Subject: crawler for cleaning basin floors

We build underwater cleaning equipment to order for waterworks, fish farms and harbours, mostly one machine per customer and about 20 a year. We now need a tethered, tracked suction crawler. It must take silt, sand, weed and gravel up to 20 mm off concrete floors, so that no basin is emptied and no diver goes in.

It works down to 40 m (IP68), in fresh or salt water, often in the dark, and the driver must see the floor ahead on video. Each dive should bring up at least 5 litres of settled silt. The water that goes back may carry nothing over 30 micron. Ashore we have only a van. One person must be able to empty the machine without tools.

It should travel at least 10 m a minute and pass over loose stones of 20 mm. It also has to swim over dividing walls, even when full. Basins are sometimes drained under it; it must then still drive and turn on the wet concrete.

Van and hatches limit it to 1.3 m wide, 1.4 m long and 1.2 m high, and to 160 kg empty, in air. We hoist it on a four-leg spreader. Our surface unit gives 400 V DC and 5.5 kW. The tether is 12 mm thick with an aramid braid and may not bend tighter than a 72 mm radius. If the power fails, we haul the machine out by that tether, full, with up to 1,800 N, and the catch must not run back into the basin. If the data link is lost, every drive must stop within a second.

Works cost should stay under €40,000. We are a jobbing machine shop with one welder, and we can spend no more than €2,000 on tooling for any one piece.

# The design

## What the brief asks in numbers

- Depth: 40 m is 0.4 MPa on every dry housing.
- Gravel: a rough 20 mm stone, with an assumed drag coefficient of 1, sinks at about √(4·9.81·0.02·1.65/3) = 0.66 m/s, so the water in every tube must rise faster.
- Tracks: the hardest case is the drained floor. I take 144 kg plus 12 kg of catch, 1,530 N. Turning on the spot takes 0.6·1,530·0.792/4 = 182 Nm, or 194 N per track at 936 mm spacing. Rolling adds about 77 N.
- Tether: 1,800 N, with the machine hanging about 55° over.

## Where the dirt goes

| Choice | Alternative | Why it loses |
|---|---|---|
| Filter on board | Hose to the shore | 30 L/s through 60 m of 100 mm hose costs 0.02·600·7.3 = 88 kPa, and the van has no room for a settling tank |
| Two pleated bags, 5.2 m² | One bag | Twice the speed through twice the cake: about 25 kPa at 5 litres, against the impellers' 20 |
| Heads that lift | Fixed heads | The lips run 12 mm above the floor, so a 20 mm stone hits them |
| Round electronics housing | Flat-sided box | A 150 mm panel 6.35 thick sees 0.5·0.4·(150/6.35)² = 112 MPa; the tube at its seal seats sees 0.4·82.5/5.05 = 6.5 |

Water rises through two tubes into a box. Stones and weed stay there, in front of two 1 mm mesh filters. Sand and silt pass two impellers and stay in 25 micron bags that hang through the deck. At 30 L/s the cloth sees 5.8 mm/s. Six litres of 30 micron silt lie 1.15 mm thick and cost an estimated 7.5 kPa. Each impeller gives 0.015·20,000 = 300 W of hydraulic power from a 700 W motor.

On its way up, the water is slowest in the 150.6 mm bore of the upper tubes: 0.84 m/s, above the gravel's 0.66. A weighted rubber flap on each standpipe falls shut when the flow stops, so the box drains through the bags.

## Heads that stay off the floor

The tubes lean back 15°. This puts the heads 57 mm ahead of the front axle, below the camera, while the tubes end inside the box. The lower tubes telescope in the upper ones. A central post in two acetal guides carries them, so the pipes need no accurate fit.

A Tr20x4 screw at 150 rpm lifts at 10 mm/s. Two tubes choked with 11 kg of silt each weigh 216 N, which leaves 284 N of the 500 N rating for the heads and friction. The thread's slope of 0.07 is below its friction of about 0.15, so it holds without a brake. The travel of 100 mm raises the lips to 109 mm.

## One sealed drive per track

The drained-floor case needs 271 N · 0.084 m = 23 Nm at the sprocket. A 200 W motor with a 120:1 gearhead is set to 25 Nm rated and 50 Nm at stall; the gearhead allows 44 and 70. At 25 rpm, twelve 44 mm lugs per turn give 13.2 m a minute. At stall the shaft's 20 mm end, less its 3.5 mm keyway, sees 16·50,000/(π·16.5³) = 57 MPa.

The sprocket shaft has its own two 6205 bearings and a third bearing on the outer plate, so belt pull never reaches the gearhead. Motor, gearhead and coupling lie in line in a dry can, and the cans of both sides fit end to end between the tracks. A bent skid carries stones under them.

## Light enough to swim, heavy enough to grip

47 litres of foam leave an estimated 160 N in water when empty and 220 N when full. Four deck thrusters of 80 N, leaning 10°, lift 315 N. Their jets pass inside the tracks, but the rear two brush the lower part of the bags; the lift this costs has to be measured. Four more thrusters, toed 30°, steer.

## A frame for a shop with one welder

A welded frame would queue for the same man as the filter box. So two routed side plates are screwed to sawn, tapped bars, and all but the tether's bar share one jig pattern at their ends. Only the box is welded.

| Pieces | Material | Process, and what it asks |
|---|---|---|
| Side plates | HDPE, 15 mm | routed; rounded inner corners |
| Deck, track plates | 6061-T6 | laser-cut; edges broken |
| Frame and chassis bars | 6061-T6 | sawn; tapped ends |
| Filter box | 5052-H32 | laser-cut, bent, welded |
| Lid | polycarbonate | vacuum-formed; sloping walls |
| Suction tubes | PVC | sawn stock pipe |
| Tube flanges / elbows, lamp clamps | PETG / ASA | printed; no mould to pay for |
| Pods, cylinder, caps | 6061-T6 | turned; ramps that spare the O-rings |
| Drums, star wheels | acetal | turned, milled |
| Sprocket shaft and hub | stainless 316 | turned, keyed |
| Floats | foam | milled slab |

Belts, gearmotors, thrusters, impellers, filters, bags, lamps and connectors are bought.

## Power, heat and cables

A converter in the 165 mm cylinder turns 400 V into 48 V. All drives at rated torque would take 111 A: 111·48/0.975 = 5.46 kW, with the tether's loss on top. But the eight thrusters take 75 A and the impellers 30, and it need not swim and clean at once. So the controller adds up the currents and holds the converter to 100 A, or 4.92 kW. This leaves 0.58 kW for the tether, enough for 3.0 ohm at the 13.75 A that 5.5 kW takes at 400 V; 60 m with cores of only 1 mm² would have 2·60·0.0175 = 2.1. The converter then loses about 123 W. Two wedge locks press gap pads on the tube wall and pass about 20 W/K, so this heat alone costs some 6 K across the pads; the way through the tray and the drives' heat come on top, and have to be worked out. Outside cables unplug at the cylinder. A dock connector inside lets either cap come off without cutting a wire.

## Hauled out by the tether

The tether leaves through a bell of 72 mm radius. The level part of the pull, 1,465 N, acts 50 mm above the middle of a bar under the deck: 74 Nm. The bar is bolted to the left side plate. I estimate 85 MPa in the deck, to be proof-loaded.

Below the bell the tail hangs slack down to its plug on the cylinder. A straight plug would end 52 mm short of the frame's rear end, too little for a turn of 72 mm. An angled plug sends the tail sideways instead, and it rises to the bell in bends of 90 mm.

## Building and emptying it

Drive pods are built and leak-tested first, then track units, frame, cylinder, deck, tubes with lift, box, and last the camera, lamps and side floats. To empty it, three knurled screws free each elbow and its bag lifts out. Two more free a door on each side of the box, and a hose sweeps the floor through. Only the mesh filters and flaps need the lid off. This too is done by hand: a strap, twenty knurled screws and the navigation pod's plug free the lid, and four more screws the filters' clips. At the filters' outer edges these screws' heads would hit the lid's slope, so the outer clips sit 32 mm further in, and all four reach down to the bottom rail.

## Check against the brief

| Target | Verdict |
|---|---|
| 1.3 × 1.4 × 1.2 m | met: 1.15 × 1.24 × 1.04 m, camera swung forward, tether aside |
| 160 kg | estimated at 125 to 145 kg; to be weighed |
| 40 m, IP68 | plain stress in the made housings up to about 16 MPa, in the acetal navigation pod's floor, without the effect of holes; depth ratings of foam, lift motor, lamps, altimeter, connectors and penetrators still to be specified; whole machine to be pressure-tested |
| Fresh or salt water | four zinc anodes guard the anodised frame in salt water; in fresh water zinc does little, so magnesium ones must take their place; the life of both has to be worked out |
| 10 m/min | met: 13.2 |
| 20 mm stones | met with heads up: 26 mm under the track plates |
| 20 mm gravel, 5 litres | by estimate, 6 litres of 30 micron silt; of 20 micron silt about 2.7 at full flow, or 5 at 25 L/s, where 20 mm gravel has only 5% in hand; gravel over 12 mm needs the heads raised; to be tested |
| 30 micron | 25 micron cloth; to be tested |
| Drive and turn when drained | 23 of 25 Nm at an assumed friction of 0.6; to be tested |
| Swim when full | 315 N against an estimated 220; to be tested |
| Video in the dark | camera and two lamps fitted; view to be tested |
| Emptying without tools | met for bags and box, by ten knurled screws; met for weed matted in the mesh filters by 24 more, on lid and clips; the lid's seal under hand-turned screws is to be tested |
| Hoisting | eyes hold: 2.0 kN on two of the four M12 eyes is 1.07 kN each, with the legs within 20° of plumb, of 2.4 rated aslant; bending of the bars under them isn't shown, and must be calculated and proof-loaded |
| 400 V, 5.5 kW | met with the controller's limit of 100 A: 4.92 kW at the converter, and 0.58 kW for a tether of up to 3.0 ohm; every drive at its rating would take 5.46 kW before the tether's loss |
| Tether bend 72 mm | met up to 70° from upright: 72 mm in the bell's curve, 90 mm in the slack tail below it; a lower pull bends the tether over the rim, so the flare must be carried past level |
| 1,800 N haul, no spill | pull missed at 144 kg, with 2.0 kN; the lower of the lid's four open 4 mm vents lie below the water line as it hangs, so all four need 25 micron cloth; strength and spill to be tested |
| Stop within 1 s | watchdog at 0.5 s; to be tested |
| €40,000, tooling | not costed; served by stock pipe and bar, laser-cut plate, printed pieces and a formed lid, whose mould must be priced against the €2,000 |

Trade-offs, and points that stay open:

- The heads leave 220 mm unswept between them, so passes must overlap. Along a wall 0.36 m stays unswept, head-on about 0.1 m; the buyer has yet to say whether that will do.
- Silt of 20 micron partly passes the cloth, and what stays lets the impellers hold 30 L/s only up to about 2.7 litres. At 5 litres the flow sags to 0.82·30 = 25 L/s, where cake and ducts together take the impellers' 20 kPa: 0.82·7.5·(5/6)·1.5² + 0.82²·(20 − 7.5). The upper tubes then run at 0.69 m/s, only 5% above the gravel's 0.66, so 20 mm gravel has to be tried with silted bags.
- With the heads raised, a stone of 33 to 75 mm can enter, but the 0.84 m/s in the upper tube cannot lift it; it stays in the tube until the pumps stop.
- At 144 kg, a full haul-out reaches 2.0 kN: 1,413 N of machine and an estimated 590 of catch and water. The box needs a drain that suction shuts, behind 25 micron cloth, at the corner that hangs lowest, to shed 216 N, or 22 litres, enough for 145 kg, while the tracks are still in the water; its size has to be worked out.
- A push on a lowered head is multiplied 5.5 times at the upper guide and 6.5 times at the lower, so the heads must be up on a drained floor. The controller still needs an interlock that holds the tracks there until they are.
- The tether must be kept slack, for a level pull of about 60 N can slew the machine.

The model that follows does not yet have the box drain, the vents' cloth or the bell's longer flare. I cannot release the machine before all three are in.

design.py (build123d, millimetres) builds the pieces and their assembly, and ends with product, the parts list, where each made piece names the folder of its shop programs. Its other words: bodies: what moves as one, the first standing still; joins: how the copies of a body hold; joints: a tree, each at 0 in the pose drawn; stops: copies that meet at the end of a range; couples: gears, screws, belts and cables; rolls: how it runs on the floor; cables: drawn only; order: each copy with the way it comes from, and how far; show: about six seconds of the product at work; along: threaded on before the wire is fixed; limbs: a latch, tab or flap that bends as part of its piece; carries: the load of its use; yearly: how many are made in a year; spec: the ratings, loads, sizes and flows of such a product; drives: what moves each axis; tools: tool points with their payload. Part 1 of 6:

FILE: design.py
"""Tracked underwater suction crawler. x to the right, y to the rear, z up."""

from math import acos, cos, hypot, pi, radians, sin, tan

from build123d import *


# ---------------------------------------------------------------- fasteners and seals
PITCH = {3: 0.5, 4: 0.7, 5: 0.8, 6: 1, 8: 1.25, 10: 1.5, 12: 1.75}
CLEAR = {3: 3.4, 4: 4.5, 5: 5.5, 6: 6.6, 8: 9, 10: 11, 12: 13}
CAP_HEAD = {3: 5.5, 4: 7, 5: 8.5, 6: 10, 8: 13}
BUTTON_HEAD = {3: (5.7, 1.65), 4: (7.6, 2.2), 5: (9.5, 2.75), 6: (10.5, 3.3), 8: (14, 4.4), 10: (17.5, 5.5)}
HEX_HEAD = {4: (7, 2.8), 12: (18, 7.5)}
KEY_SIZE = {3: (2.5, 2), 4: (3, 2.5), 5: (4, 3), 6: (5, 4), 8: (6, 5), 10: (8, 6)}  # cap head, low head
NYLOC = {5: (8, 4.7, 6.2), 6: (10, 5.2, 7), 8: (13, 6.8, 9.2)}  # across flats, hexagon, overall
SUNK_HEAD = 2.24  # ISO 10642 head, in thread diameters
CLINCH_HOLE = 6.4  # self-clinching nuts M5
WASHER = {5: (10, 5.3, 1), 6: (12, 6.4, 1.6), 8: (16, 8.4, 1.6)}  # ISO 7089
WASHER_T, SMALL_WASHER_T = WASHER[6][2], WASHER[5][2]
FINE_PITCH, NECK_PITCH = 1.5, 1  # cable entries; the locking sleeves of plugs
GROOVE = {3.5: (4.8, 2.8), 2.5: (3.3, 2)}  # O-ring cord: groove width, depth below the bore
SEAL_PLAY = 0.1  # H8/f7 spigots
# Tube ends of the drive pods and the cylinder, by depth. The radial screws pass a relieved mouth, which the O-rings enter without touching
END_SCREW, PILOT_L, RAMP_END, SEAL_GROOVES, SPIGOT_L = 7.5, 14, 19, (24, 32), 38
LEAD_IN = 0.5
EDGE_BREAK = 0.3  # chamfer on the cut edges of the plates that are too large to tumble
THIN_SHEET, SHEET, THIN_PLATE, PLATE = 2.28, 3.04, 4.76, 6.35

# ---------------------------------------------------------------- frame
FRAME_W, SIDE_T = 900, 15
SIDE_OUT = FRAME_W / 2
SIDE_IN = SIDE_OUT - SIDE_T
FRAME_BACK, NOSE_Y, SILL_Z = 1000, -200, 205
DECK_TOP, DECK_T = 808, THIN_PLATE
DECK_Z = DECK_TOP - DECK_T
DECK_WINDOWS = [(0, 843, 460, 194), (0, 615, 160, 210), (0, 360, 400, 160),  # centre, width, length: over the cylinder, under the box
                (-338, 318, 124, 230), (338, 318, 124, 230), (338, 850, 124, 180)]  # beside the box and the upper float
NOTCH_W, NOTCH_Z, JET_CUT_X = 76, 784, 272  # room for each deck thruster in side plate and deck
SIDE_WINDOWS = [(-50, 230, 296, 424), (275, 425, 280, 490), (495, 625, 280, 490), (660, 940, 275, 424),  # the side thrusters blow through the first and the last
                (75, 140, 535, 735), (195, 305, 535, 735), (325, 435, 535, 735), (545, 635, 535, 735), (655, 740, 535, 735), (790, 855, 615, 735)]  # behind the float
LAMP_LEAD_HOLES, LEAD_HOLE_D = [(32, 594), (32, 714)], 14  # a signal plug passes
BAR_W, BAR_T, BAR_PITCH, BAR_TAP = 38.1, 15.875, 20, 22
TOP_BAR_Y, SHELF_BAR_Y = (24, 470, 976), (510, 840)
SHELF_Z, SHELF_T, SHELF_FRONT, SHELF_BACK, SHELF_WINDOW = 588, THIN_SHEET, 488, 862, 130
BAR_SCREW_X = (100, 400)
EYE_X = 310  # it is hoisted on a spreader, with the legs within 20 degrees of plumb
# Hung by its tether it lies 55 degrees over. The tether then runs round the trumpet of a bell, which stands on a bar that is bolted to the side plate
TETHER_X, TETHER_Y = -366, 915
BELL_R, BELL_FLARE, BELL_THROAT, BELL_NECK = 72, (10, 70), 15, 12  # six tether diameters of bend radius, between these angles
BELL_D, BELL_BASE_D, BELL_BASE_H, BELL_SPIGOT, BELL_PCD = 112, 68, 46, 38, 56
GRIP_M, GRIP_THREAD = 24, 15
TETHER_BAR_L, TETHER_BAR_W, TETHER_BAR_SCREWS = 110, 76.2, 50
CROSSBAR_W, CROSSBAR_H, CROSSBAR_T, CROSSBAR_Z = 890, 100, 5, 548
ANGLE_LEG = 63.5
CORNER_Z, CORNER_H, CORNER_FRONT, CORNER_SIDE = 545, 30, (16, 42), (24, 48)
FLOAT_T, FLOAT_H, FLOAT_L, FLOAT_Y, FLOAT_Z = 70, 240, 800, 465, 635
FLOAT_BOLT_PITCH, FLOAT_SINK, SLEEVE_D = 300, 10, 12.7
# The trim floats leave it about 160 N in water, a little ahead of the middle of the tracks, for the silt in its bags lies aft. They lie clear of the thrusters' jets.
TRIM_W, TRIM_L, TRIM_Y, TRIM_BOLT_X = 640, 280, 365, 230
UPPER_FLOAT_W, UPPER_FLOAT_L, UPPER_FLOAT_Y, UPPER_FLOAT_BOLT_X = 540, 204, 856, 248  # on the deck, behind the box
ANODE_AT, DECK_ANODE_AT, SHELF_ANODE_AT, ANODE_THREAD = (-163, 140), (330, 710), (-90, 760), 13.5

# ---------------------------------------------------------------- tracks
TRACK_X, BELT_W, BELT_T, CLEAT_H, CLEAT_W = 468, 180, 8, 6, 20
WHEEL_D, TEETH, LUG_PITCH, RUN_LUGS = 160, 12, 44, 18
LUG_R, LUG_W, LUG_CENTRE = 13, 26, 79
WHEELBASE = RUN_LUGS * LUG_PITCH
AXLE_Z = WHEEL_D / 2 + BELT_T + CLEAT_H
TRACK_GAP = 94  # belt centre to each track plate
POD_FACE = TRACK_GAP + PLATE  # belt centre to the seat of the drive pod
CHASSIS_X = TRACK_X - POD_FACE
STANDOFF_L = SIDE_IN - TRACK_X + TRACK_GAP
CHASSIS_BAR_Y, CHASSIS_BAR_Z, LOW_BAR_Y, LOW_BAR_Z = (270, 470, 930), 228, (195, 680), 82
TRACK_PLATE_R, TRACK_WINDOWS, TRACK_WINDOW = 68, (345, 520), (150, 72)
EAR_HOLE_D, EAR_HOLE_Z = 44, 82
SERVICE_WINDOWS = [(160, 238, -30, 50), (652, 708, -34, 20)]  # in the outer plate, for a spanner on the tensioner and a key on the low bars' screws
SKID_Z, SKID_FLAT, SKID_RAMP, SKID_TAIL, SKID_TAIL_L = 41, (778, 814), 24, 35, 104  # its ramps carry a stone or sill under the drive pods
SKID_TAB_L, SKID_TAB_H, SKID_TAB_SCREWS = 48, 25, (68, 92)
STAR_T, DRUM_L, DRUM_WALL, DRUM_WEB = 30, 65, 6, 10
WHEEL_VENTS, WHEEL_VENT_D, DRUM_VENT_PCD, DISC_VENT_PCD = 8, 22, 112, 94  # silt washes out through the wheels
HUB_D, HUB_FLANGE_D, HUB_FLANGE_T, HUB_PCD, HUB_CAP_T = 45, 88, 10, 70, THIN_PLATE
STACK = STAR_T / 2 + DRUM_WEB
IDLER_DISC_D, IDLER_END_D, IDLER_HALF, AXLE_D, AXLE_BUSH_D = 124, 34, 85.5, 19.05, 22.15
FORK_T, FORK_H, FORK_R, FORK_BACK = PLATE, 50, 12, 86
TENSION = (-12, 48)  # the idler's travel: forward to tighten; 44 back lets the belt's lugs ride over the drums
JACK_Y, JACK_L = 150, 90
ROLLER_D, ROLLER_WAIST, ROLLER_END_D, ROLLER_TREAD, ROLLER_HALF, PIN_D, PIN_BUSH_D = 60, 30, 34, 70, 91.5, 15.875, 18.97
ROLLER_Y = [WHEELBASE / 2 + k * 140 for k in (-1.5, -0.5, 0.5, 1.5)]
ROLLER_Z = (ROLLER_D - WHEEL_D) / 2
SPACER_PINS = [(255, 45), (660, 45)]
BUSH_L, BUSH_FLANGE, BUSH_PRESS = 20.6, 1.6, 0.08  # the flanges are trapped, so no bush can creep out

# Drive pod, along its axis from the seat on the track plate
NOSE_D, NOSE_L, POD_D, POD_FLANGE_T, POD_PCD = 70, 62, 101.6, 20, 88
CAN_WALL, CAN_L, CAN_BORE, CAN_MOUTH = 6.35, 270, 92, 95  # the seal seats take 1.55 a side off the tube's bore
CAN_CAP_T, CAN_HOLLOW, TEST_PLUG_X = 10, 66, 24
BARREL_D, BARREL_BORE, BARREL_END = 86, 64, -91
JOURNAL_END_D, CLIP_GROOVE = 20, (19, 1.3)  # the shaft's outer end; circlip DIN 471 20 x 1.2
OUTER_BEARING_L, OUTER_BEARING_T, OUTER_BEARING_BOLTS = 20, 8, 65
SHAFT_D, BEARING_D, BEARING_W, COLLAR_D, COLLAR_L = 25, 52, 15, 31, 32  # bearings 6205 on k5 seats, in an H7 bore
SEAL_D, SEAL_L, CLIP_D, CLIP_T = 47, 12, 55, 2  # circlip DIN 472 52 x 2
STUB_D, STUB_FROM, STUB_TO = 20, -48, -23
HUB_KEY, STUB_KEY = (8, 7, 4, 40, 96), (6, 6, 3.5, 22, -35)  # DIN 6885: width, height, depth, length, centre
# Jaw coupling, size 24. On the shaft it has a taper bush, whose screws are reached down the open barrel; its clamp hub is tightened on the gearhead beforehand
COUPLING_D, COUPLING_HUB_L, JAW_L, CLAMP_HUB_L = 55, 23, 18, 18
JAWS, JAW_ANGLE, JAW_ROOT, JAW_D, SPIDER_BORE = 4, 24, 37, 54, 27
TAPER_D, TAPER_L, TAPER_ANGLE, TAPER_PCD, COUPLING_SLIT = 35.2, 22.3, 8, 33.7, 1.5  # taper bush 1008
GRUB_D, GRUB_L, GRUB_PITCH = 6.35, 12.7, 1.27  # its screws, 1/4 BSW
HUB_SCREW_X, HUB_SCREW_SEAT = -19, 7
GEAR_PLATE_T, GEAR_PLATE_PCD = 8, 75
GEAR_D, GEAR_L, GEAR_PILOT, GEAR_PCD, GEAR_SHAFT, GEAR_RATIO = 60, 72, 40, 52, 16, 120
GEAR_FACE = BARREL_END - GEAR_PLATE_T
MOTOR_D, MOTOR_L, MOTOR_PCD, MOTOR_FLANGE_T, MOTOR_SHAFT = 57, 100, 70, 6, 8

# ---------------------------------------------------------------- tubes and lift
# Lengths run along the leaning axis from the floor, offsets square to it toward the rear.
LEAN, TUBE_FOOT_Y, TUBE_X = 15, -57, 160
LIFT, DIP = 100, 6  # travel up and down to the hard stops
UPPER_D, UPPER_WALL, UPPER_FROM, STANDPIPE_Z = 160, 4.7, 553, 888  # gravel and shells settle round the standpipes
LOWER_D, LOWER_WALL, LOWER_FROM, LOWER_TO = 140, 5.4, 160, 610
PIPE_PLUS = 0.5  # pipe to EN ISO 1452 is made up to this much over its size
TUBE_BUSH_L, TUBE_BUSH_RIM, TUBE_BUSH_SCREW, TUBE_BUSH_SEAT = 40, 8, 15, 152.4
TUBE_BUSH_PLAY, TUBE_BUSH_LAND = 1.5, 14  # the post alone guides the heads; this short land only closes the gap
FLANGE_W, FLANGE_L, FLANGE_T, FLANGE_BOLTS = 184, 200, 15, (144, 156)
FLANGE_AT = (DECK_TOP + FLANGE_T / 2) / cos(radians(LEAN))
FLANGE_HOLE = 11  # each upper tube is set to its lower one, by up to 2.5, before the box bolts are tightened
SOCKET_D, SOCKET_L, SOCKET_PIN, TUBE_PIN_HOLE = 168, 70, 50, 4.1  # the socket keeps a tube square, and a pin sets its height and turn
SOCKET_PIN_L, YOKE_PIN_L = 8, 14
SLEEVE_OD, SLEEVE_BORE, SLEEVE_FROM, SLEEVE_TO = 152, 130, 108, 204
HEAD_SCREW_AT, NOZZLE_SCREW_AT, RING_AT, RING_W = 172, 119, 195, 14
NOZZLE_TIP, MOUTH_D, LIP_D, LIP_WALL, LIP_TOP, LIP_FOOT = 36, 75, 100, 5, 60, 12
LIP_SCREWS = ((51, -15), (51, 15), (42, 0))  # height and angle, in each of four groups
LIP_STRETCH = 2.5  # the lip's seat is so much larger than its bore
POST_W, POST_D, POST_WALL, POST_R, POST_FROM, POST_TO = 76.2, 50.8, 3, 5, 160, 580
PLUG_W, PLUG_D, PLUG_L, PLUG_BORE, PLUG_SCREW_X, PLUG_CROSS = 69.85, 44.45, 45, 32, 25, 33
POST_LEAD_AT, MAGNET_AT, MAGNET_Y = 235, 566, 7  # the magnet passes one end of each reed
SWITCH_PAST = 10  # each reed stands this far past its stop, and closes about 3 before the stop is met
SWITCH_AT_TRAVEL = (-DIP - SWITCH_PAST, LIFT + SWITCH_PAST)
STOP_W, STOP_H, STOP_T = 64, 14, THIN_PLATE
FOOT_W, FOOT_D, FOOT_END_X = 96, 64, 43
BAND_AT, BAND_W, BAND_T, BAND_ANGLE = 626, 9, 1.5, 232  # on the left upper tube
YOKE_AT, YOKE_T, YOKE_RIM, YOKE_D, YOKE_BOLT_X = 321, 30, 9, 88, 22
# Each ring of the yoke is slit at the rear: the largest pipe springs it open with 2 N, and a bolt draws it shut
YOKE_BORE, YOKE_SLIT, YOKE_LUG_W, YOKE_LUG_END, YOKE_PINCH, YOKE_PIN_ANGLE, YOKE_CHAMFER = LOWER_D + 0.1, 3, 28, 97, 87, 55, 1
GUIDE_W, GUIDE_D, GUIDE_T, GUIDE_AT, GUIDE_SCREW = 110, 90, 20, (455, 515), 35
LIFT_BAR_OFFSET, LIFT_BAR_BOLT_X = 107, 35  # takes a push on the heads to the side plates
LIFT_PLATE_AT, LIFT_PLATE_T, LIFT_PILOT, LIFT_PCD = 705, 12.7, 34, 48
LIFT_MOTOR_D, LIFT_MOTOR_L, LIFT_SHAFT = 60, 100, 12
SCREW_D, SCREW_LEAD, SCREW_TIP, SCREW_HUB, SCREW_PIN = 20, 4, 545, (691, 713), 700
NUT_D, NUT_L, NUT_FLANGE_T, NUT_PLAY = 31.5, 27, 8, 0.25  # acetal: soaked, it grows 0.13, and has 0.5 of room in the plug
CHEEK_D, CHEEK_FLANGE_X, CHEEK_FLANGE_Z, CHEEK_TOP_X = 94, 108, (500, 560), 33
CHEEK_SCREWS = [(x, z) for x in (76, 97) for z in (512, 548)]
CHEEK_BOLT_X, CHEEK_BOLT_PITCH = 42, 56

# ---------------------------------------------------------------- filter box
BOX_W, BOX_L, BOX_H, BOX_T, BOX_Y = 506, 380, 101, THIN_SHEET, 235
BOX_Z = DECK_TOP + FLANGE_T
BOX_FLOOR, SPACER_AT, SPACER_D = BOX_Z + BOX_T, (230, 400), 25.4
RIM_W, RIM_T, GASKET_T, GASKET_FITTED = 22, 9.53, 4.5, 3  # closed-cell foam, squeezed by a third; as it shrinks with depth, the suction draws the lid down on it
LIMITER_D, LIMITER_HEAD = 7.5, (12, 1)  # sleeves that set that squeeze
LID_Z = BOX_Z + BOX_H + RIM_T + GASKET_FITTED
LID_T, LID_RISE, LID_TOP, LID_TOP_R, LID_BASE_R, LID_BLEND = 4, 96, 224, 106, 25, 6
LID_KEY, NAV_KEY = 30, 8  # one screw of each ring stands so far off its pitch (mm, degrees), so lid and pod fit one way round
VENT_D, VENT_PCD = 4, 218  # four holes at the lid's highest point let the air out as it is launched
GLAND_X, GLAND_Z, GLAND_M = (75, 140, 204), 862, 20
CABLE_TIES = [(-18.5, -26, 772, 22, 0), (-162.5, -24, 784, -14, 0), (-297, -16, 784, 17, 8), (-351, -1, 752, 40, 15), (-401, 24, 679, 68, 15), (-416, 43, 617, 90, 17)]  # place, slope and slant, on the two impeller cables
STRAP_X, STRAP_W, STRAP_T = -23, 10, 1.5
# A rubber flap on each standpipe lifts with the flow and falls shut when it stops, so the box drains only through the bags
FLAP_W, FLAP_L, FLAP_T, FLAP_TAIL_W, FLAP_MARGIN, FLAP_SCREW_X, FLAP_OPEN = 168, 174, 3, 100, 5, 35, 20
FLAP_HINGE_Y, FLAP_BAR_Y, FLAP_BAR_W, FLAP_STRIP_W = 268, 282, 19, 16
DOOR_Y, DOOR_Z, DOOR_L, DOOR_H, DOOR_OPENING, DOOR_SCREWS = 266, 854, 110, 62, (66, 48), 90  # with both doors off, a hose sweeps the floor from side to side
DOOR_GASKET_T, DOOR_GASKET_FITTED, DOOR_GASKET_W, DOOR_OPENING_R = 4, 3.5, 5, 6  # solid EPDM of 40 Shore A, which keeps the screws tight at depth
THUMB_D, THUMB_H, THUMB_T, THUMB_COLLAR, DOOR_SCREW_L, ELBOW_SCREW_L, LID_SCREW_L = 20, 11.5, 4, 10, 12, 20, 16  # knurled screws DIN 464 M5, greased and without thread-locker
OUTLET_X, OUTLET_Z, OUTLET_D, OUTLET_BOLTS = 182, 875, 76, 70
IMPELLER_L, IMPELLER_LEAD = 90, (24, 0, -13)
# The elbows turn the flow down into two pleated bags that hang through the deck: 5.2 m2 of 25 micron cloth, at 5.8 mm/s.
# Six litres of 30 micron silt lie 1.15 thick on it and cost 7.5 kPa of the impellers' 20; the pleats hold 7.8 litres and the cores 7 more.
BAG_Y, BAG_D, BAG_L, BAG_CORE, BAG_FLANGE_D, BAG_CAP_T, BAG_HOLE = 620, 152, 660, 84, 176, 8, 155  # size 2
BAG_PLEATS, BAG_PLEAT_W, CLOTH_T, BAG_BANDS, BAG_BAND_W = 64, 3, 0.4, 3, 12
ELBOW_R, ELBOW_WALL, ELBOW_FLANGE_T, ELBOW_SOCKET, ELBOW_BOLTS = 44, 3, 12, 6, 124
ELBOW_MOUTH_D, ELBOW_MOUTH_T, ELBOW_FOOT_W, ELBOW_FOOT_AT = 108, 10, 32, 112  # three knurled screws free an elbow, and its bag lifts out
# The seals between impeller and bag are of solid rubber, which keeps its squeeze at depth, and soft enough for the knurled screws
ELBOW_SEAL_T, ELBOW_SEAL_FITTED = 3, 2.5  # a flat ring in the elbow's socket
BAG_SEAL_D, BAG_SEAL_CORD, BAG_SEAL_SEAT, BAG_GAP = 84, 3.5, 85, 0.5  # an O-ring, stretched into a groove in the elbow's mouth
# Two pleated filters of 1 mm mesh keep stones and weed from the impellers behind their welded wall; sand and silt pass on to the bags
FILTER_W, FILTER_H, FILTER_D, FILTER_FRAME, FILTER_X, PLEATS, PLEAT_TIP = 230, 103, 44, 8, 133, 12, 3
FILTER_SEAL, FILTER_SEAL_FITTED, FILTER_SEAL_W = 3, 2, 6  # closed-cell foam, squeezed by a third
WALL_Y, WALL_TOP, WALL_WINDOW, WALL_WINDOW_Z, WALL_LEAD_Z, WALL_LEAD_D = 368, 930, (210, 80), 875, (860, 895), 20
CLIP_W, CLIP_DROP, CLIP_X, CLIP_SCREW_Y = 20, 101, (30, 204), 390  # the outer clips' knurled screws clear the lid's slope
NAV_D, NAV_H, NAV_WALL, NAV_FLOOR, NAV_FLANGE_D, NAV_FLANGE_T, NAV_COVER_T, NAV_PCD, NAV_STUB = 188, 80, 10, 15, 208, 12, 6, 198, -44
NAV_SPOT_D, NAV_SPOT = 22, 1  # a flat for the connector's O-ring

# ---------------------------------------------------------------- thrusters, camera and lamps
DUCT_D, DUCT_BORE, DUCT_L, THRUSTER_FOOT, THRUSTER_SCREWS = 116, 96, 84, 65, 28
THRUSTER_LEAD = (-DUCT_D / 2 - 4, 0, -32)
# The deck thrusters lean out at the top, so that their jets pass inside the tracks and between the bars
DECK_THRUSTER_Y, CANT = (110, 590), 10
MOUNT_W, MOUNT_DROP, MOUNT_RISE, MOUNT_FOOT, MOUNT_BOLT_Z = 60, 40, 60, 34, 762
SIDE_THRUSTER_X, SIDE_THRUSTER_Y, SIDE_THRUSTER_Z, TOE = 392, (10, 880), 362, 30
BRACKET_L, BRACKET_BOLTS, BRACKET_BOLT_Z = 60, 36, 43
CAMERA_Y, CAMERA_Z, CAMERA_DOWN, CAMERA_SWING = -78, 556, 48, [-165, 60]
CAMERA_D, CAMERA_BAND_D, CAMERA_BORE, CAMERA_SPIGOT_D, CAMERA_SPIGOT = 80, 82, 52, 72, 16
CAMERA_TOP, CAMERA_NECK, CAMERA_CHIN, CAMERA_FACE, CAMERA_WEB = 24, -22, -120, -149, (-60, -54)  # web
CAMERA_FLANGE_D, CAMERA_PCD, WINDOW_D, WINDOW_T, APERTURE = 104, 92, 60, 10, 50
CAMERA_SEAT, CAMERA_BRACKET_H, CAMERA_BRACKET_X = 40, 30, 20
CAMERA_MOUTH, CAMERA_PILOT, CAMERA_SCREW = 74, 7, 4  # the screws pass a relieved mouth, clear of the O-ring
SHOULDER_D, SHOULDER_L, SPOT_D = 8, 16, 17  # ISO 7379 pivots
DISCS, DISC_T = 8, 0.9  # DIN 2093 A16 disc springs on each pivot, squeezed from a free height of 10
DISC_STACK = SHOULDER_L - SHEET - 3 * WASHER_T
LAMP_X, LAMP_Y, LAMP_Z, LAMP_DOWN, LAMP_TOE = 521, -140, 548, 65, 17  # they stand ahead of the side plates, and shine past the noses
ARM_W, ARM_SLANT, ARM_BOLTS = 36, 18, (105, 150)  # each arm runs down from its lamp to the inside of a nose
LAMP_D, LAMP_FRONT, LAMP_BACK, LAMP_WAIST = 56, -75, 40, 50  # the clamp sits in the waist
BOSS_D, BOSS_L, JOURNAL_D, JOURNAL_L, BOSS_SCREWS = 56, 18, 28, 22, 18
CLAMP_D, CLAMP_L, CLAMP_H, CLAMP_GRIP, CLAMP_GAP = 72, 40, 52, 28, 1

# ---------------------------------------------------------------- electronics cylinder
CYL_Y, CYL_Z, CYL_D, CYL_WALL, CYL_L = 620, 690, 165.1, 6.35, 540
CYL_BORE, CYL_MOUTH = 155, 157.5  # the seal seats take 1.3 a side off the tube's bore
CYL_CAP_D, CYL_CAP_T, CYL_HOLLOW, SERRATED_T = 170, 10, 120, 0.6
CAP_JACK_PCD = 162  # two M4 screws in these threads bear on the tube's end, and push the cap out
ENTRY_PCD, SIGNAL_PCD, END_WALL = 100, 42, 14
SADDLE_T, SADDLE_W, CRADLE_H, ARCH_WALL, ARCH_FOOT = 20, 228, 40, 8, 15
TRAY_W, TRAY_T, TRAY_FRONT, TRAY_EAR, TRAY_EAR_TOP, TRAY_SCREW_X = 144, THIN_PLATE, -222, 14, 10, 66  # all its metal stays 2 clear of the tube
# Wedge locks: a jack screw drives each shoe up the ramps of its rail until the gap pad is pressed on the tube's own bore, whatever its size
RAIL_H, RAIL_INNER, RAIL_ROOT, RAIL_FRONT, RAIL_BACK, RAIL_HEAD, RAIL_SCREW_X = 25.4, 58, 63.5, -185, 205, 12, 63
RAMPS, RAMP_FIRST, RAMP_PITCH, RAMP_H, RAMP_SLOPE, RAMP_CREST, RAMP_ROOT_R = 14, -160, 24, 4.5, 3, 2, 4.5
SHOE_FRONT, SHOE_L, SHOE_T, SHOE_LIFT, SHOE_TRAVEL = -180, 380, 7, 2.2, 3.1  # lifted so far in a tube of nominal bore; let down, the pads slide in 1 clear
KEEPER_Y, KEEPER_L, WEDGE_SCREW_X, WEDGE_SCREW_L = (-175, 185), 16, 68, 30  # the keepers' heads stand off the rail, so the shoe is captive but free
PAD_W, PAD_T = 19, 4  # 0.6 Nm on the jack screw squeezes it by 0.7
TRAY_BACK, TRAY_TOP = CYL_L / 2 - SPIGOT_L, -RAIL_H / 2
TRAY_Z = TRAY_TOP - TRAY_T
TRAY_SLOT, TRAY_SLOT_Y, GROMMET_T = (90, 14), (-180, 138), 2  # across the tray, clear of the heat's way to the rails
RUNNER_D, RUNNER_BORE, RUNNER_T, RUNNER_Y, RUNNER_SCREW_X = 151, 100, 12, -206, 60  # the tray's front end slides on it
DOCK_W, DOCK_H, DOCK_FRONT, DOCK_BACK, DOCK_ENTER, DOCK_TAIL, DOCK_FLANGE_T = 96, 19, -224, -196, 9, 8, 3
BOARD_W, BOARD_L, BOARD_T, BOARD_HOLES, BOARD_LIFT = 104, 100, 1.6, (94, 90), 10
BOARD_TOP = TRAY_Z + BOARD_LIFT + BOARD_T
CONTROL_Y, FUSE_Y = -36, 70
FUSE_COUNT, FUSE_PITCH, FUSE_ROW, FUSE_OUT_Y, FUSE_STUD_X, FUSE_STUD_Y = 9, 11, 8, 31, (16, 30), -28
CONTROL_PLUGS = {
    "altimeter": (-31, -43), "left lamp": (-16, -43), "attitude": (0, -43), "right lamp": (16, -43), "lift": (30, -43),
    "supply": (-32, 42), "left limit": (-14, 43), "depth": (0, 43), "right limit": (14, 43), "link": (30, 43),
    "left impeller": (-46, -22), "right impeller": (46, -22), "left track": (-46, 22), "right track": (46, 22), "leak": (-46, 0), "lift encoder": (46, 0),
}
# Bought units on the tray: width, length, height; each is bedded in heat paste, and screwed down by ears at both ends
IMPELLER_DRIVE, TRACK_DRIVE, THRUSTER_DRIVE, CONVERTER, SWITCH = (54, 64, 36), (44, 40, 22), (100, 44, 36), (112, 150, 20), (70, 36, 16)
IMPELLER_DRIVE_Y, TRACK_DRIVE_Y, THRUSTER_DRIVE_Y, CONVERTER_Y, SWITCH_Y, DRIVE_X = -129, 177, (-135, 180), 40, -74, 30
UNIT_BASE, UNIT_EAR, CONVERTER_EAR_X = 3.5, 4.5, 38
ENTRY_L, ENTRY_THREAD, TETHER_D, LUG_T = 24, 10, 12, 0.8
# Wet-mate connectors: stem, across flats, neck; the plug's diameter and length
POWER_PLUG, SIGNAL_PLUG, TETHER_PLUG = (16, 20, 14, 18, 42), (12, 16, 10, 13, 36), (16, 22, 16, 20, 42)
BULKHEAD_H, NAV_BULKHEAD_H, NAV_THREAD, NECK_L = 6, 20, 18, 12
PLUG_TURN, PLUG_ARM = 30, 34  # the tether's plug is angled, for there is no room to turn the tether behind it


# ================================================================ helpers
SIDES = (-1, 1)  # left, right
FLIP = Rot(180, 0, 0)
FROM_TOP = (Align.CENTER, Align.CENTER, Align.MAX)
FROM_BASE = (Align.CENTER, Align.CENTER, Align.MIN)
RIGHT, REAR, UP = Vector(1, 0, 0), Vector(0, 1, 0), Vector(0, 0, 1)


def facing(at, way, x_dir=None):
    """A place whose z axis points along way."""
    return Location(Plane(origin=at, z_dir=way, x_dir=x_dir))


def circle(pcd, z, count, start=0, down=False):
    return [Rot(0, 0, start + 360 * k / count) * Pos(pcd / 2, 0, z) * (FLIP if down else Pos()) for k in range(count)]


def radial(d, z, count, start=0):
    return [Rot(0, 0, start + 360 * k / count) * Pos(d / 2, 0, z) * Rot(0, 90, 0) for k in range(count)]


def each(frames, places):
    return [frame * place for frame in frames for place in places]


def sunk(places, depth):
    return each(places, [Pos(0, 0, -depth)])


def behind(places, grip):
    """The far ends of holes, facing the other way."""
    return each(sunk(places, grip), [FLIP])


def holes(places, d, depth):
    with Locations(*sunk(places, -0.2)):
        Cylinder(d / 2, depth + 0.2, align=FROM_TOP, mode=Mode.SUBTRACT)


def tapped(places, m, depth):
    """Blind threads, drilled three pitches deeper."""
    holes(places, m, depth)
    holes(places, round(m - PITCH[m], 1), depth + 3 * PITCH[m])


def countersunk(places, m, depth):
    holes(places, CLEAR[m], depth)
    with Locations(*places):
        Cone(CLEAR[m] / 2, SUNK_HEAD * m / 2, (SUNK_HEAD * m - CLEAR[m]) / 2, align=FROM_TOP, mode=Mode.SUBTRACT)


def outline(plane, points, radius=0):
    """A polygon; a third number rounds that corner, else radius does."""
    with BuildSketch() as sketch:
        Polygon(*[p[:2] for p in points], align=None)
        for x, y, *own in points:
            if r := own[0] if own else radius:
                fillet(sketch.vertices().sort_by_distance((x, y, 0))[0], r)
    return plane * sketch.sketch


def bent(plane, line, t, r=0):
    """The edge of a sheet t thick that lies to the right of line, bent at each corner with an inside radius of r, or else t."""
    points, r = [Vector(*p) for p in line], r or t
    rights = [(b - a).normalized().cross(UP) for a, b in zip(points, points[1:])]
    near, far = [], []
    for p, a, b in zip(points, rights[:1] + rights, rights + rights[-1:]):
        q, turn = p + (a + b) * (t / (1 + a.dot(b))), round(a.cross(b).Z, 6)
        radii = (r, r + t) if turn > 0 else (r + t, r) if turn < 0 else (0, 0)
        near.append((p.X, p.Y, radii[0]))
        far.append((q.X, q.Y, radii[1]))
    return outline(plane, near + far[::-1])


def windows(spans, radius):
    """Openings in the YZ plane, each as (y from, y to, z from, z to)."""
    with BuildSketch(Plane.YZ) as sketch:
        for y0, y1, z0, z1 in spans:
            with Locations(((y0 + y1) / 2, (z0 + z1) / 2)):
                RectangleRounded(y1 - y0, z1 - z0, radius)
    return sketch.sketch


def section(*points):
    """Half a round piece as (diameter, z); a third number chamfers that corner."""
    corners, out = [Vector(p[0] / 2, p[1]) for p in points], []
    for k, (corner, point) in enumerate(zip(corners, points)):
        near = (corners[k - 1], corners[(k + 1) % len(corners)])
        out += [corner + (n - corner).normalized() * point[2] for n in near] if len(point) > 2 else [corner]
    return outline(Plane.XZ, [(p.X, p.Y) for p in out])


def ring_groove(bore, z, cord):
    """An O-ring groove in a spigot, centred on z."""
    width, depth = GROOVE[cord]
    revolve(section((bore - 2 * depth, z - width / 2), (bore, z - width / 2), (bore, z + width / 2), (bore - 2 * depth, z + width / 2)), Axis.Z, mode=Mode.SUBTRACT)


def spigot(bore, mouth, z=0):
    """From a cap's shoulder at z downward: the pilot that takes the screws, then the land that carries the O-rings."""
    pilot, land = mouth - 2 * SEAL_PLAY, bore - SEAL_PLAY
    return [(pilot, z), (pilot, z - PILOT_L, LEAD_IN), (land, z - PILOT_L), (land, z - SPIGOT_L, 1)]


def end_screws(d, z=0):
    return radial(d, z - END_SCREW, 4, 45)


def finish_spigot(bore, mouth, z=0):
    for depth in SEAL_GROOVES:
        ring_groove(bore, z - depth, 3.5)
    tapped(end_screws(mouth - 2 * SEAL_PLAY, z), 5, 9)


def pressure_tube(d, wall, length, bore, mouth):
    """Stock tube, bored at both ends: a mouth for the screws, a ramp of under 20 degrees, and the seal seat."""
    half = length / 2
    depths = [(mouth, PILOT_L + 0.5), (bore, RAMP_END), (bore, SPIGOT_L + 1), (d - 2 * wall, SPIGOT_L + 4)]
    with BuildPart() as pipe:
        revolve(section((mouth, -half, LEAD_IN), (d, -half, LEAD_IN), (d, half, LEAD_IN), (mouth, half, LEAD_IN),
                        *[(size, half - z) for size, z in depths], *[(size, z - half) for size, z in depths[::-1]]), Axis.Z)
        holes(each([Pos(), FLIP], end_screws(d, half)), CLEAR[5], wall)
    return pipe.part


def lean(offset, length):
    """y and z of a point beside the tubes' axis."""
    a = radians(LEAN)
    return TUBE_FOOT_Y + length * sin(a) + offset * cos(a), length * cos(a) - offset * sin(a)


def tube_y(z):
    return TUBE_FOOT_Y + z * tan(radians(LEAN))


# ================================================================ frames and hole patterns
LEANING = Pos(0, TUBE_FOOT_Y, 0) * Rot(-LEAN, 0, 0)
TUBES = [LEANING * Pos(s * TUBE_X, 0, 0) for s in SIDES]
TRACKS = [Pos(s * TRACK_X, 0, AXLE_Z) for s in SIDES]
CYLINDER = Pos(0, CYL_Y, CYL_Z)
CAMERA = Pos(0, CAMERA_Y, CAMERA_Z) * Rot(CAMERA_DOWN - 90, 0, 0)
LAMPS = [Pos(s * LAMP_X, LAMP_Y, LAMP_Z) * Rot(LAMP_DOWN - 90, 0, 0) * Rot(0, 0, 90 - 90 * s) for s in SIDES]
LAMP_AXIS = Rot(0, LAMP_TOE, 0)
NAV = Pos(0, BOX_Y, LID_Z + LID_RISE)


def across(x, spots, way=1):
    """Places at x on both sides, left first, facing outward (or inward)."""
    return [facing((s * x, y, z), RIGHT * s * way, REAR) for s in SIDES for y, z in spots]


def bar_pair(y, z):
    return [(y + s * BAR_PITCH / 2, z) for s in SIDES]


def raised(spots):
    return [(y, z + AXLE_Z) for y, z in spots]


FRAME_BARS = [(y, DECK_Z - BAR_T / 2) for y in TOP_BAR_Y] + [(y, SHELF_Z - BAR_T / 2) for y in SHELF_BAR_Y]
FRAME_BAR_SPOTS = [p for bar in FRAME_BARS for p in bar_pair(*bar)]
CHASSIS_SPOTS = [p for y in CHASSIS_BAR_Y for p in bar_pair(y, CHASSIS_BAR_Z)]
LOW_BAR_SPOTS = [p for y in LOW_BAR_Y for p in bar_pair(y, LOW_BAR_Z)]
LIFT_BAR_AT = GUIDE_AT[1] + GUIDE_T + BAR_T / 2
LIFT_BAR_SPOTS = [lean(LIFT_BAR_OFFSET + s * BAR_PITCH / 2, LIFT_BAR_AT) for s in SIDES]
TRIM_HOLES = [Pos(s * TRIM_BOLT_X, y - TRIM_Y, FLOAT_T) for y in CHASSIS_BAR_Y[:2] for s in SIDES]
UPPER_FLOAT_HOLES = [Pos(s * UPPER_FLOAT_BOLT_X, 0, FLOAT_T) for s in SIDES]
UPPER_FLOAT = Pos(0, UPPER_FLOAT_Y, DECK_TOP)
CORNER_SPOTS = [(y, CORNER_Z) for y in CORNER_SIDE]
BRACKET_Z = SIDE_THRUSTER_Z + THRUSTER_FOOT
BRACKET_SPOTS = [(y + s * BRACKET_BOLTS / 2, BRACKET_Z + BRACKET_BOLT_Z) for y in SIDE_THRUSTER_Y for s in SIDES]
MOUNT_SPOTS = [(y + s * BRACKET_BOLTS / 2, MOUNT_BOLT_Z) for y in DECK_THRUSTER_Y for s in SIDES]
FLOAT_SPOTS = [(FLOAT_Y + k * FLOAT_BOLT_PITCH, FLOAT_Z) for k in (-1, 0, 1)]
BOSS_SPOTS = [(LAMP_Y + s * BOSS_SCREWS / 2, LAMP_Z) for s in SIDES]
ARM_SPOTS = [(LAMP_Y + at * sin(radians(ARM_SLANT)), LAMP_Z - at * cos(radians(ARM_SLANT))) for at in ARM_BOLTS]
PIN_SPOTS = [(y, ROLLER_Z) for y in ROLLER_Y] + SPACER_PINS
JACK_SPOTS = [(JACK_Y, s * BAR_PITCH / 2) for s in SIDES]
PODS, SPROCKETS, IDLERS = across(CHASSIS_X, [(WHEELBASE, AXLE_Z)]), across(TRACK_X, [(WHEELBASE, AXLE_Z)]), across(TRACK_X, [(0, AXLE_Z)])
ROLLERS = across(TRACK_X, raised(PIN_SPOTS[:len(ROLLER_Y)]))
CAN_CAPS = behind(PODS, POD_FLANGE_T + CAN_L)
GEARHEADS = sunk(PODS, -GEAR_FACE)
MOTORS = sunk(GEARHEADS, GEAR_L)
COUPLINGS = behind(PODS, COUPLING_HUB_L - STUB_TO)  # on the face of the shaft's hub, looking at the gearhead
GEAR_OUTPUTS = each(GEARHEADS, [Rot(0, 0, 180 / JAWS)])
CLAMP_HUBS = sunk(GEAR_OUTPUTS, GEAR_FACE + COUPLING_HUB_L + JAW_L - STUB_TO)
GRUB_HOLES = circle(TAPER_PCD, 0, 2, 90)
HUB_SCREW_HOLE = [facing((HUB_SCREW_X, HUB_SCREW_SEAT, -CLAMP_HUB_L / 2), REAR)]
OUTER_BEARINGS = across(TRACK_X + TRACK_GAP, [(WHEELBASE, AXLE_Z)], -1)
OUTER_BEARING_HOLES = circle(OUTER_BEARING_BOLTS, OUTER_BEARING_T, 2)
TEST_PLUG = Pos(TEST_PLUG_X, 0, CAN_CAP_T)
SKID_TAIL_AT = Pos(0, SKID_FLAT[1], SKID_Z) * Rot(SKID_TAIL, 0, 0)
SKID_TAB_HOLES = [SKID_TAIL_AT * facing((s * (CHASSIS_X - THIN_SHEET), y, SKID_TAB_H - 10), -RIGHT * s) for s in SIDES for y in SKID_TAB_SCREWS]
SKID_BAR_HOLES = [Pos(s * TRIM_BOLT_X, LOW_BAR_Y[1], LOW_BAR_Z - BAR_T / 2 - THIN_SHEET) * FLIP for s in SIDES]

DECK_SCREWS = [Pos(s * x, y, DECK_TOP) for y in TOP_BAR_Y for x in BAR_SCREW_X for s in SIDES]
EYES = [Pos(s * EYE_X, y, DECK_TOP) for y in TOP_BAR_Y[::2] for s in SIDES]
SADDLE_BOLTS = [Pos(s * BAR_SCREW_X[0], y, SHELF_Z + SHELF_T) for y in SHELF_BAR_Y for s in SIDES]
FLANGES = [Pos(s * TUBE_X, tube_y(DECK_TOP + FLANGE_T / 2), DECK_TOP) for s in SIDES]
FLANGE_HOLES = [Pos(a * FLANGE_BOLTS[0] / 2, b * FLANGE_BOLTS[1] / 2, FLANGE_T) for a in SIDES for b in SIDES]
SPACER_HOLES = [Pos(s * SPACER_AT[0], SPACER_AT[1], DECK_TOP) for s in SIDES]
BOX_BOLTS = each(FLANGES, FLANGE_HOLES)
CHEEK_BOLTS = [Pos(s * CHEEK_BOLT_X, tube_y(DECK_Z - 2 * SHEET) + k * CHEEK_BOLT_PITCH / 2, DECK_TOP) for s in SIDES for k in SIDES]
TETHER_AT = Pos(TETHER_X, TETHER_Y, DECK_TOP)
TETHER_BAR_SPOTS = [(TETHER_Y + s * TETHER_BAR_SCREWS / 2, DECK_Z - BAR_T / 2) for s in SIDES]
BELL_HOLES = circle(BELL_PCD, 0, 4, 45)
DECK_ANODE, SHELF_ANODE = Pos(*DECK_ANODE_AT, DECK_Z) * FLIP, Pos(*SHELF_ANODE_AT, SHELF_Z + SHELF_T)

CORNER_SCREWS = [facing((s * (SIDE_IN - x), -CROSSBAR_T, CORNER_Z), -REAR) for s in SIDES for x in CORNER_FRONT]
LIFT_SCREWS = [facing((s * x, -CROSSBAR_T, z), -REAR) for s in SIDES for x, z in CHEEK_SCREWS]
CAMERA_SCREWS = [facing((s * CAMERA_BRACKET_X, -CROSSBAR_T, CAMERA_Z), -REAR) for s in SIDES]

GUIDE_HOLES = [facing((s * GUIDE_W / 2, k * GUIDE_SCREW, 0), RIGHT * s) for s in SIDES for k in SIDES]
GUIDES = [LEANING * Pos(0, 0, at + GUIDE_T / 2) for at in GUIDE_AT]
ANCHOR_HOLES = [Pos(s * LIFT_BAR_BOLT_X, LIFT_BAR_OFFSET, -GUIDE_T / 2) * FLIP for s in SIDES]
LIFT_PLATE = LEANING * Pos(0, 0, LIFT_PLATE_AT + LIFT_PLATE_T / 2)
CHEEK_HOLES = sunk(each(GUIDES + [LIFT_PLATE], GUIDE_HOLES), -SHEET)
LIMIT_SWITCHES = [LEANING * facing((GUIDE_W / 2, 0, MAGNET_AT + travel), -RIGHT, REAR) for travel in SWITCH_AT_TRAVEL]
SWITCH_HOLES = [Pos(s * 8, 0, 6) for s in SIDES]
PLUGS = [LEANING * Pos(0, 0, POST_TO), LEANING * Pos(0, 0, POST_FROM) * Rot(0, 180, 0)]
PLUG_END_HOLES = [Pos(s * PLUG_SCREW_X, 0, 0) for s in SIDES]
FOOT_END_HOLES = circle(2 * FOOT_END_X, PLATE, 2)
PLUG_CROSS_HOLES = [facing((s * PLUG_SCREW_X, POST_D / 2, -PLUG_CROSS), REAR) for s in SIDES]
POST_LEAD = facing((0, POST_D / 2, POST_LEAD_AT), REAR)
YOKE_HOLES = [facing((s * YOKE_BOLT_X, -YOKE_D / 2, YOKE_AT + YOKE_T / 2), -REAR) for s in SIDES]
PINCH_HOLES = [facing((s * (TUBE_X + YOKE_LUG_W / 2), YOKE_PINCH, YOKE_AT + YOKE_T / 2), RIGHT * s) for s in SIDES]
BUSH_HOLES = radial(UPPER_D, UPPER_FROM + TUBE_BUSH_SCREW, 3, 90)
SOCKET_PIN_HOLE, YOKE_PIN_HOLE = radial(SOCKET_D, FLANGE_AT - SOCKET_PIN, 1, 90), radial(LOWER_D + 2 * YOKE_RIM, YOKE_AT + YOKE_T / 2, 1, YOKE_PIN_ANGLE)
HEAD_HOLES, NOZZLE_HOLES = radial(SLEEVE_OD, HEAD_SCREW_AT, 4, 90), radial(SLEEVE_OD, NOZZLE_SCREW_AT, 6, 30)
LIP_HOLES = [hole for at, angle in LIP_SCREWS for hole in radial(LIP_D, at, 4, angle)]

BOX_FRONT, BOX_BACK = BOX_Y - BOX_L / 2, BOX_Y + BOX_L / 2
GLANDS = [facing((x, BOX_FRONT, GLAND_Z), -REAR) for x in GLAND_X]
FLAPS = [Pos(s * TUBE_X, 0, 0) for s in SIDES]
FLAP_Y, FLAP_TOP = tube_y(STANDPIPE_Z), STANDPIPE_Z + FLAP_T

FLAP_PLATE_HOLES, FLAP_STRIP_HOLES = ([Pos(s * FLAP_SCREW_X, y, FLAP_TOP + THIN_SHEET) for s in SIDES] for y in (FLAP_Y, FLAP_BAR_Y))
DOORS = across(BOX_W / 2, [(DOOR_Y, DOOR_Z)])
DOOR_HOLES = circle(DOOR_SCREWS, 0, 2)
OUTLETS = [facing((s * OUTLET_X, BOX_BACK, OUTLET_Z), REAR, -RIGHT * s) for s in SIDES]
BAGS = [Pos(s * OUTLET_X, BAG_Y, DECK_TOP) for s in SIDES]
ELBOW_Y = BOX_BACK + IMPELLER_L - ELBOW_SOCKET
ELBOWS = [facing((s * OUTLET_X, ELBOW_Y, OUTLET_Z), REAR, RIGHT) for s in SIDES]  # local y is down
ELBOW_HOLES = circle(ELBOW_BOLTS, ELBOW_FLANGE_T, 2)
ELBOW_FEET = each(BAGS, [Pos(0, ELBOW_FOOT_AT, 0)])
WALL_LEADS = [facing((0, WALL_Y, z), -REAR) for z in WALL_LEAD_Z]
CLIPS = [Pos(s * x, CLIP_SCREW_Y, WALL_TOP) for s in SIDES for x in CLIP_X]
OUTLET_HOLES = [Pos(a * OUTLET_BOLTS / 2, b * OUTLET_BOLTS / 2, 0) * FLIP for a in SIDES for b in SIDES]
RIM_HOLES = [Pos(a * (BOX_W + RIM_W) / 6 + LID_KEY * ((a, b) == (0, 2)), b * (BOX_L + RIM_W) / 4, 0) for a in range(-3, 4) for b in range(-2, 3) if abs(a) == 3 or abs(b) == 2]
NAV_HOLES = [Rot(0, 0, NAV_KEY * (k == 2)) * hole for k, hole in enumerate(circle(NAV_PCD, 0, 8))]
NAV_ENTRY = radial(NAV_D - 2 * NAV_SPOT, NAV_STUB, 1, 180)
NAV_SENSOR_AT, NAV_SENSOR = Pos(0, 0, NAV_FLOOR - NAV_COVER_T - NAV_H), (50, 50, 34)

THRUSTER_HOLES = [facing((THRUSTER_FOOT, 0, s * THRUSTER_SCREWS / 2), RIGHT) for s in SIDES]
MOUNTS = [Pos(s * SIDE_IN, y, NOTCH_Z) * Rot(0, 0, 90 - 90 * s) for s in SIDES for y in DECK_THRUSTER_Y]
ON_MOUNT = Pos(-THIN_PLATE, 0, 0) * Rot(0, CANT, 0) * Pos(-THRUSTER_FOOT, 0, MOUNT_FOOT)
DECK_THRUSTERS = each(MOUNTS, [ON_MOUNT])
SIDE_THRUSTERS = [facing((s * SIDE_THRUSTER_X, y, SIDE_THRUSTER_Z), (-s * sin(radians(TOE)), k * cos(radians(TOE)), 0), UP) for s in SIDES for y, k in zip(SIDE_THRUSTER_Y, SIDES)]
THRUSTERS = DECK_THRUSTERS + SIDE_THRUSTERS

CAMERA_PIVOTS = radial(2 * CAMERA_SEAT, 0, 2)
CAMERA_CAP_HOLES, CAMERA_PORT_HOLES = radial(CAMERA_BAND_D, CAMERA_NECK + CAMERA_SCREW, 3, 270), radial(CAMERA_BAND_D, CAMERA_CHIN - CAMERA_SCREW, 3, 270)
CAMERA_RINGS = (CAMERA_NECK + 12, CAMERA_CHIN - 12)
BEZEL_HOLES = circle(CAMERA_PCD, CAMERA_FACE, 8, down=True)
MODULE_HOLES = circle(32, CAMERA_WEB[1], 2)
BOSS_END = SIDE_IN + BOSS_L - LAMP_X
CLAMP_HOLES = [Pos(BOSS_END + JOURNAL_L - 4, 0, s * (CLAMP_H / 2 - 6)) for s in SIDES]  # between journal and lamp, so they draw both seats shut

CYL_CAPS = [CYLINDER * facing((0, s * CYL_L / 2, 0), REAR * s, RIGHT * -s) for s in SIDES]  # front, rear; local y is up
POWER_ENTRIES, SIGNAL_ENTRIES = circle(ENTRY_PCD, CYL_CAP_T, 8, 22.5), circle(SIGNAL_PCD, CYL_CAP_T, 4)
TRAY_SCREWS = circle(2 * TRAY_SCREW_X, -SPIGOT_L, 2, down=True)
EARTH_SCREW = circle(2 * TRAY_SCREW_X, -SPIGOT_L, 1, 90, down=True)
LEAK_PROBE = Pos(0, -(CYL_HOLLOW + CYL_BORE) / 4, -SPIGOT_L) * FLIP  # at the bottom of the tube
RAILS = [Rot(0, 90 - 90 * s, 0) for s in SIDES]
SHOES = each(RAILS, [Pos(SHOE_LIFT, SHOE_LIFT * RAMP_SLOPE, 0)])
RAMP_FEET = [RAMP_FIRST + k * RAMP_PITCH for k in range(RAMPS)]
RAIL_HOLES = [Pos(s * RAIL_SCREW_X, y + RAMP_H * RAMP_SLOPE, TRAY_TOP) * FLIP for s in SIDES for y in RAMP_FEET[::2]]
KEEPER_HOLES = [facing((RAIL_ROOT, y, 0), -RIGHT) for y in KEEPER_Y]
WEDGE_SCREW_HOLE = [facing((WEDGE_SCREW_X, RAIL_FRONT - RAIL_HEAD, 0), -REAR)]
RUNNER_HOLES = [Pos(s * RUNNER_SCREW_X, RUNNER_Y, TRAY_TOP + UNIT_BASE) for s in SIDES]
IMPELLER_DRIVES, TRACK_DRIVES = ([Pos(s * DRIVE_X, y, TRAY_TOP) for s in SIDES] for y in (IMPELLER_DRIVE_Y, TRACK_DRIVE_Y))
THRUSTER_DRIVES = [Pos(0, y, TRAY_Z) * FLIP for y in THRUSTER_DRIVE_Y]
CONVERTER_AT, SWITCH_AT = Pos(0, CONVERTER_Y, TRAY_Z) * FLIP, Pos(0, SWITCH_Y, TRAY_Z) * FLIP
BOARDS = [Pos(0, CONTROL_Y, TRAY_Z + BOARD_LIFT), Pos(0, FUSE_Y, TRAY_Z + BOARD_LIFT) * Rot(0, 0, 180)]
FUSES = [k - FUSE_COUNT // 2 for k in range(FUSE_COUNT)]
BOARD_SCREWS = [Pos(a * BOARD_HOLES[0] / 2, b * BOARD_HOLES[1] / 2, 0) for a in SIDES for b in SIDES]


def unit_ears(size):
    return [s * CONVERTER_EAR_X for s in SIDES] if size == CONVERTER else [0]


def unit_holes(size):
    return [Pos(x, s * (size[1] / 2 + UNIT_EAR), UNIT_BASE) for x in unit_ears(size) for s in SIDES]


UNITS = [(IMPELLER_DRIVES, IMPELLER_DRIVE), (TRACK_DRIVES, TRACK_DRIVE), (THRUSTER_DRIVES, THRUSTER_DRIVE), ([CONVERTER_AT], CONVERTER), ([SWITCH_AT], SWITCH)]
UNIT_SCREWS = [screw for places, size in UNITS for screw in each(places, unit_holes(size))]


# ================================================================ frame
def side_plate(s):
    """The outer face lies at x = 0 and looks along s."""
    notches = [p for y in DECK_THRUSTER_Y for p in ((y - NOTCH_W / 2, DECK_TOP), (y - NOTCH_W / 2, NOTCH_Z), (y + NOTCH_W / 2, NOTCH_Z), (y + NOTCH_W / 2, DECK_TOP))]
    nose = [(-70, SILL_Z), (-132, 140), (-132, 100), (NOSE_Y, 100), (-125, 470), (0, 486)]
    on_face = lambda spots: [facing((0, y, z), RIGHT * s) for y, z in spots]
    with BuildPart() as plate:
        extrude(outline(Plane.YZ, [(0, DECK_TOP), *notches, (FRAME_BACK, DECK_TOP), (FRAME_BACK, SILL_Z), *nose], 8), SIDE_T, dir=-RIGHT * s)
        extrude(windows(SIDE_WINDOWS, 25), SIDE_T, both=True, mode=Mode.SUBTRACT)
        countersunk(on_face(FRAME_BAR_SPOTS + LIFT_BAR_SPOTS + CHASSIS_SPOTS + (TETHER_BAR_SPOTS if s < 0 else [])), 8, SIDE_T)
        countersunk(on_face(CORNER_SPOTS + BRACKET_SPOTS + MOUNT_SPOTS + ARM_SPOTS), 6, SIDE_T)
        holes(on_face(FLOAT_SPOTS + [ANODE_AT]), CLEAR[8], SIDE_T)
        holes(on_face(LAMP_LEAD_HOLES), LEAD_HOLE_D, SIDE_T)
    return plate.part


def make_left_side_plate():
    return side_plate(-1)


def make_right_side_plate():
    return side_plate(1)


def tube_opening(z, t, d):
    """Room for both leaning tubes in a level sheet, and for setting them."""
    with BuildSketch(Plane.XY.offset(z)) as sketch:
        with Locations(*[(s * TUBE_X, tube_y(z + t / 2)) for s in SIDES]):
            SlotOverall(d + 13, d + 5, rotation=90)
    return sketch.sketch
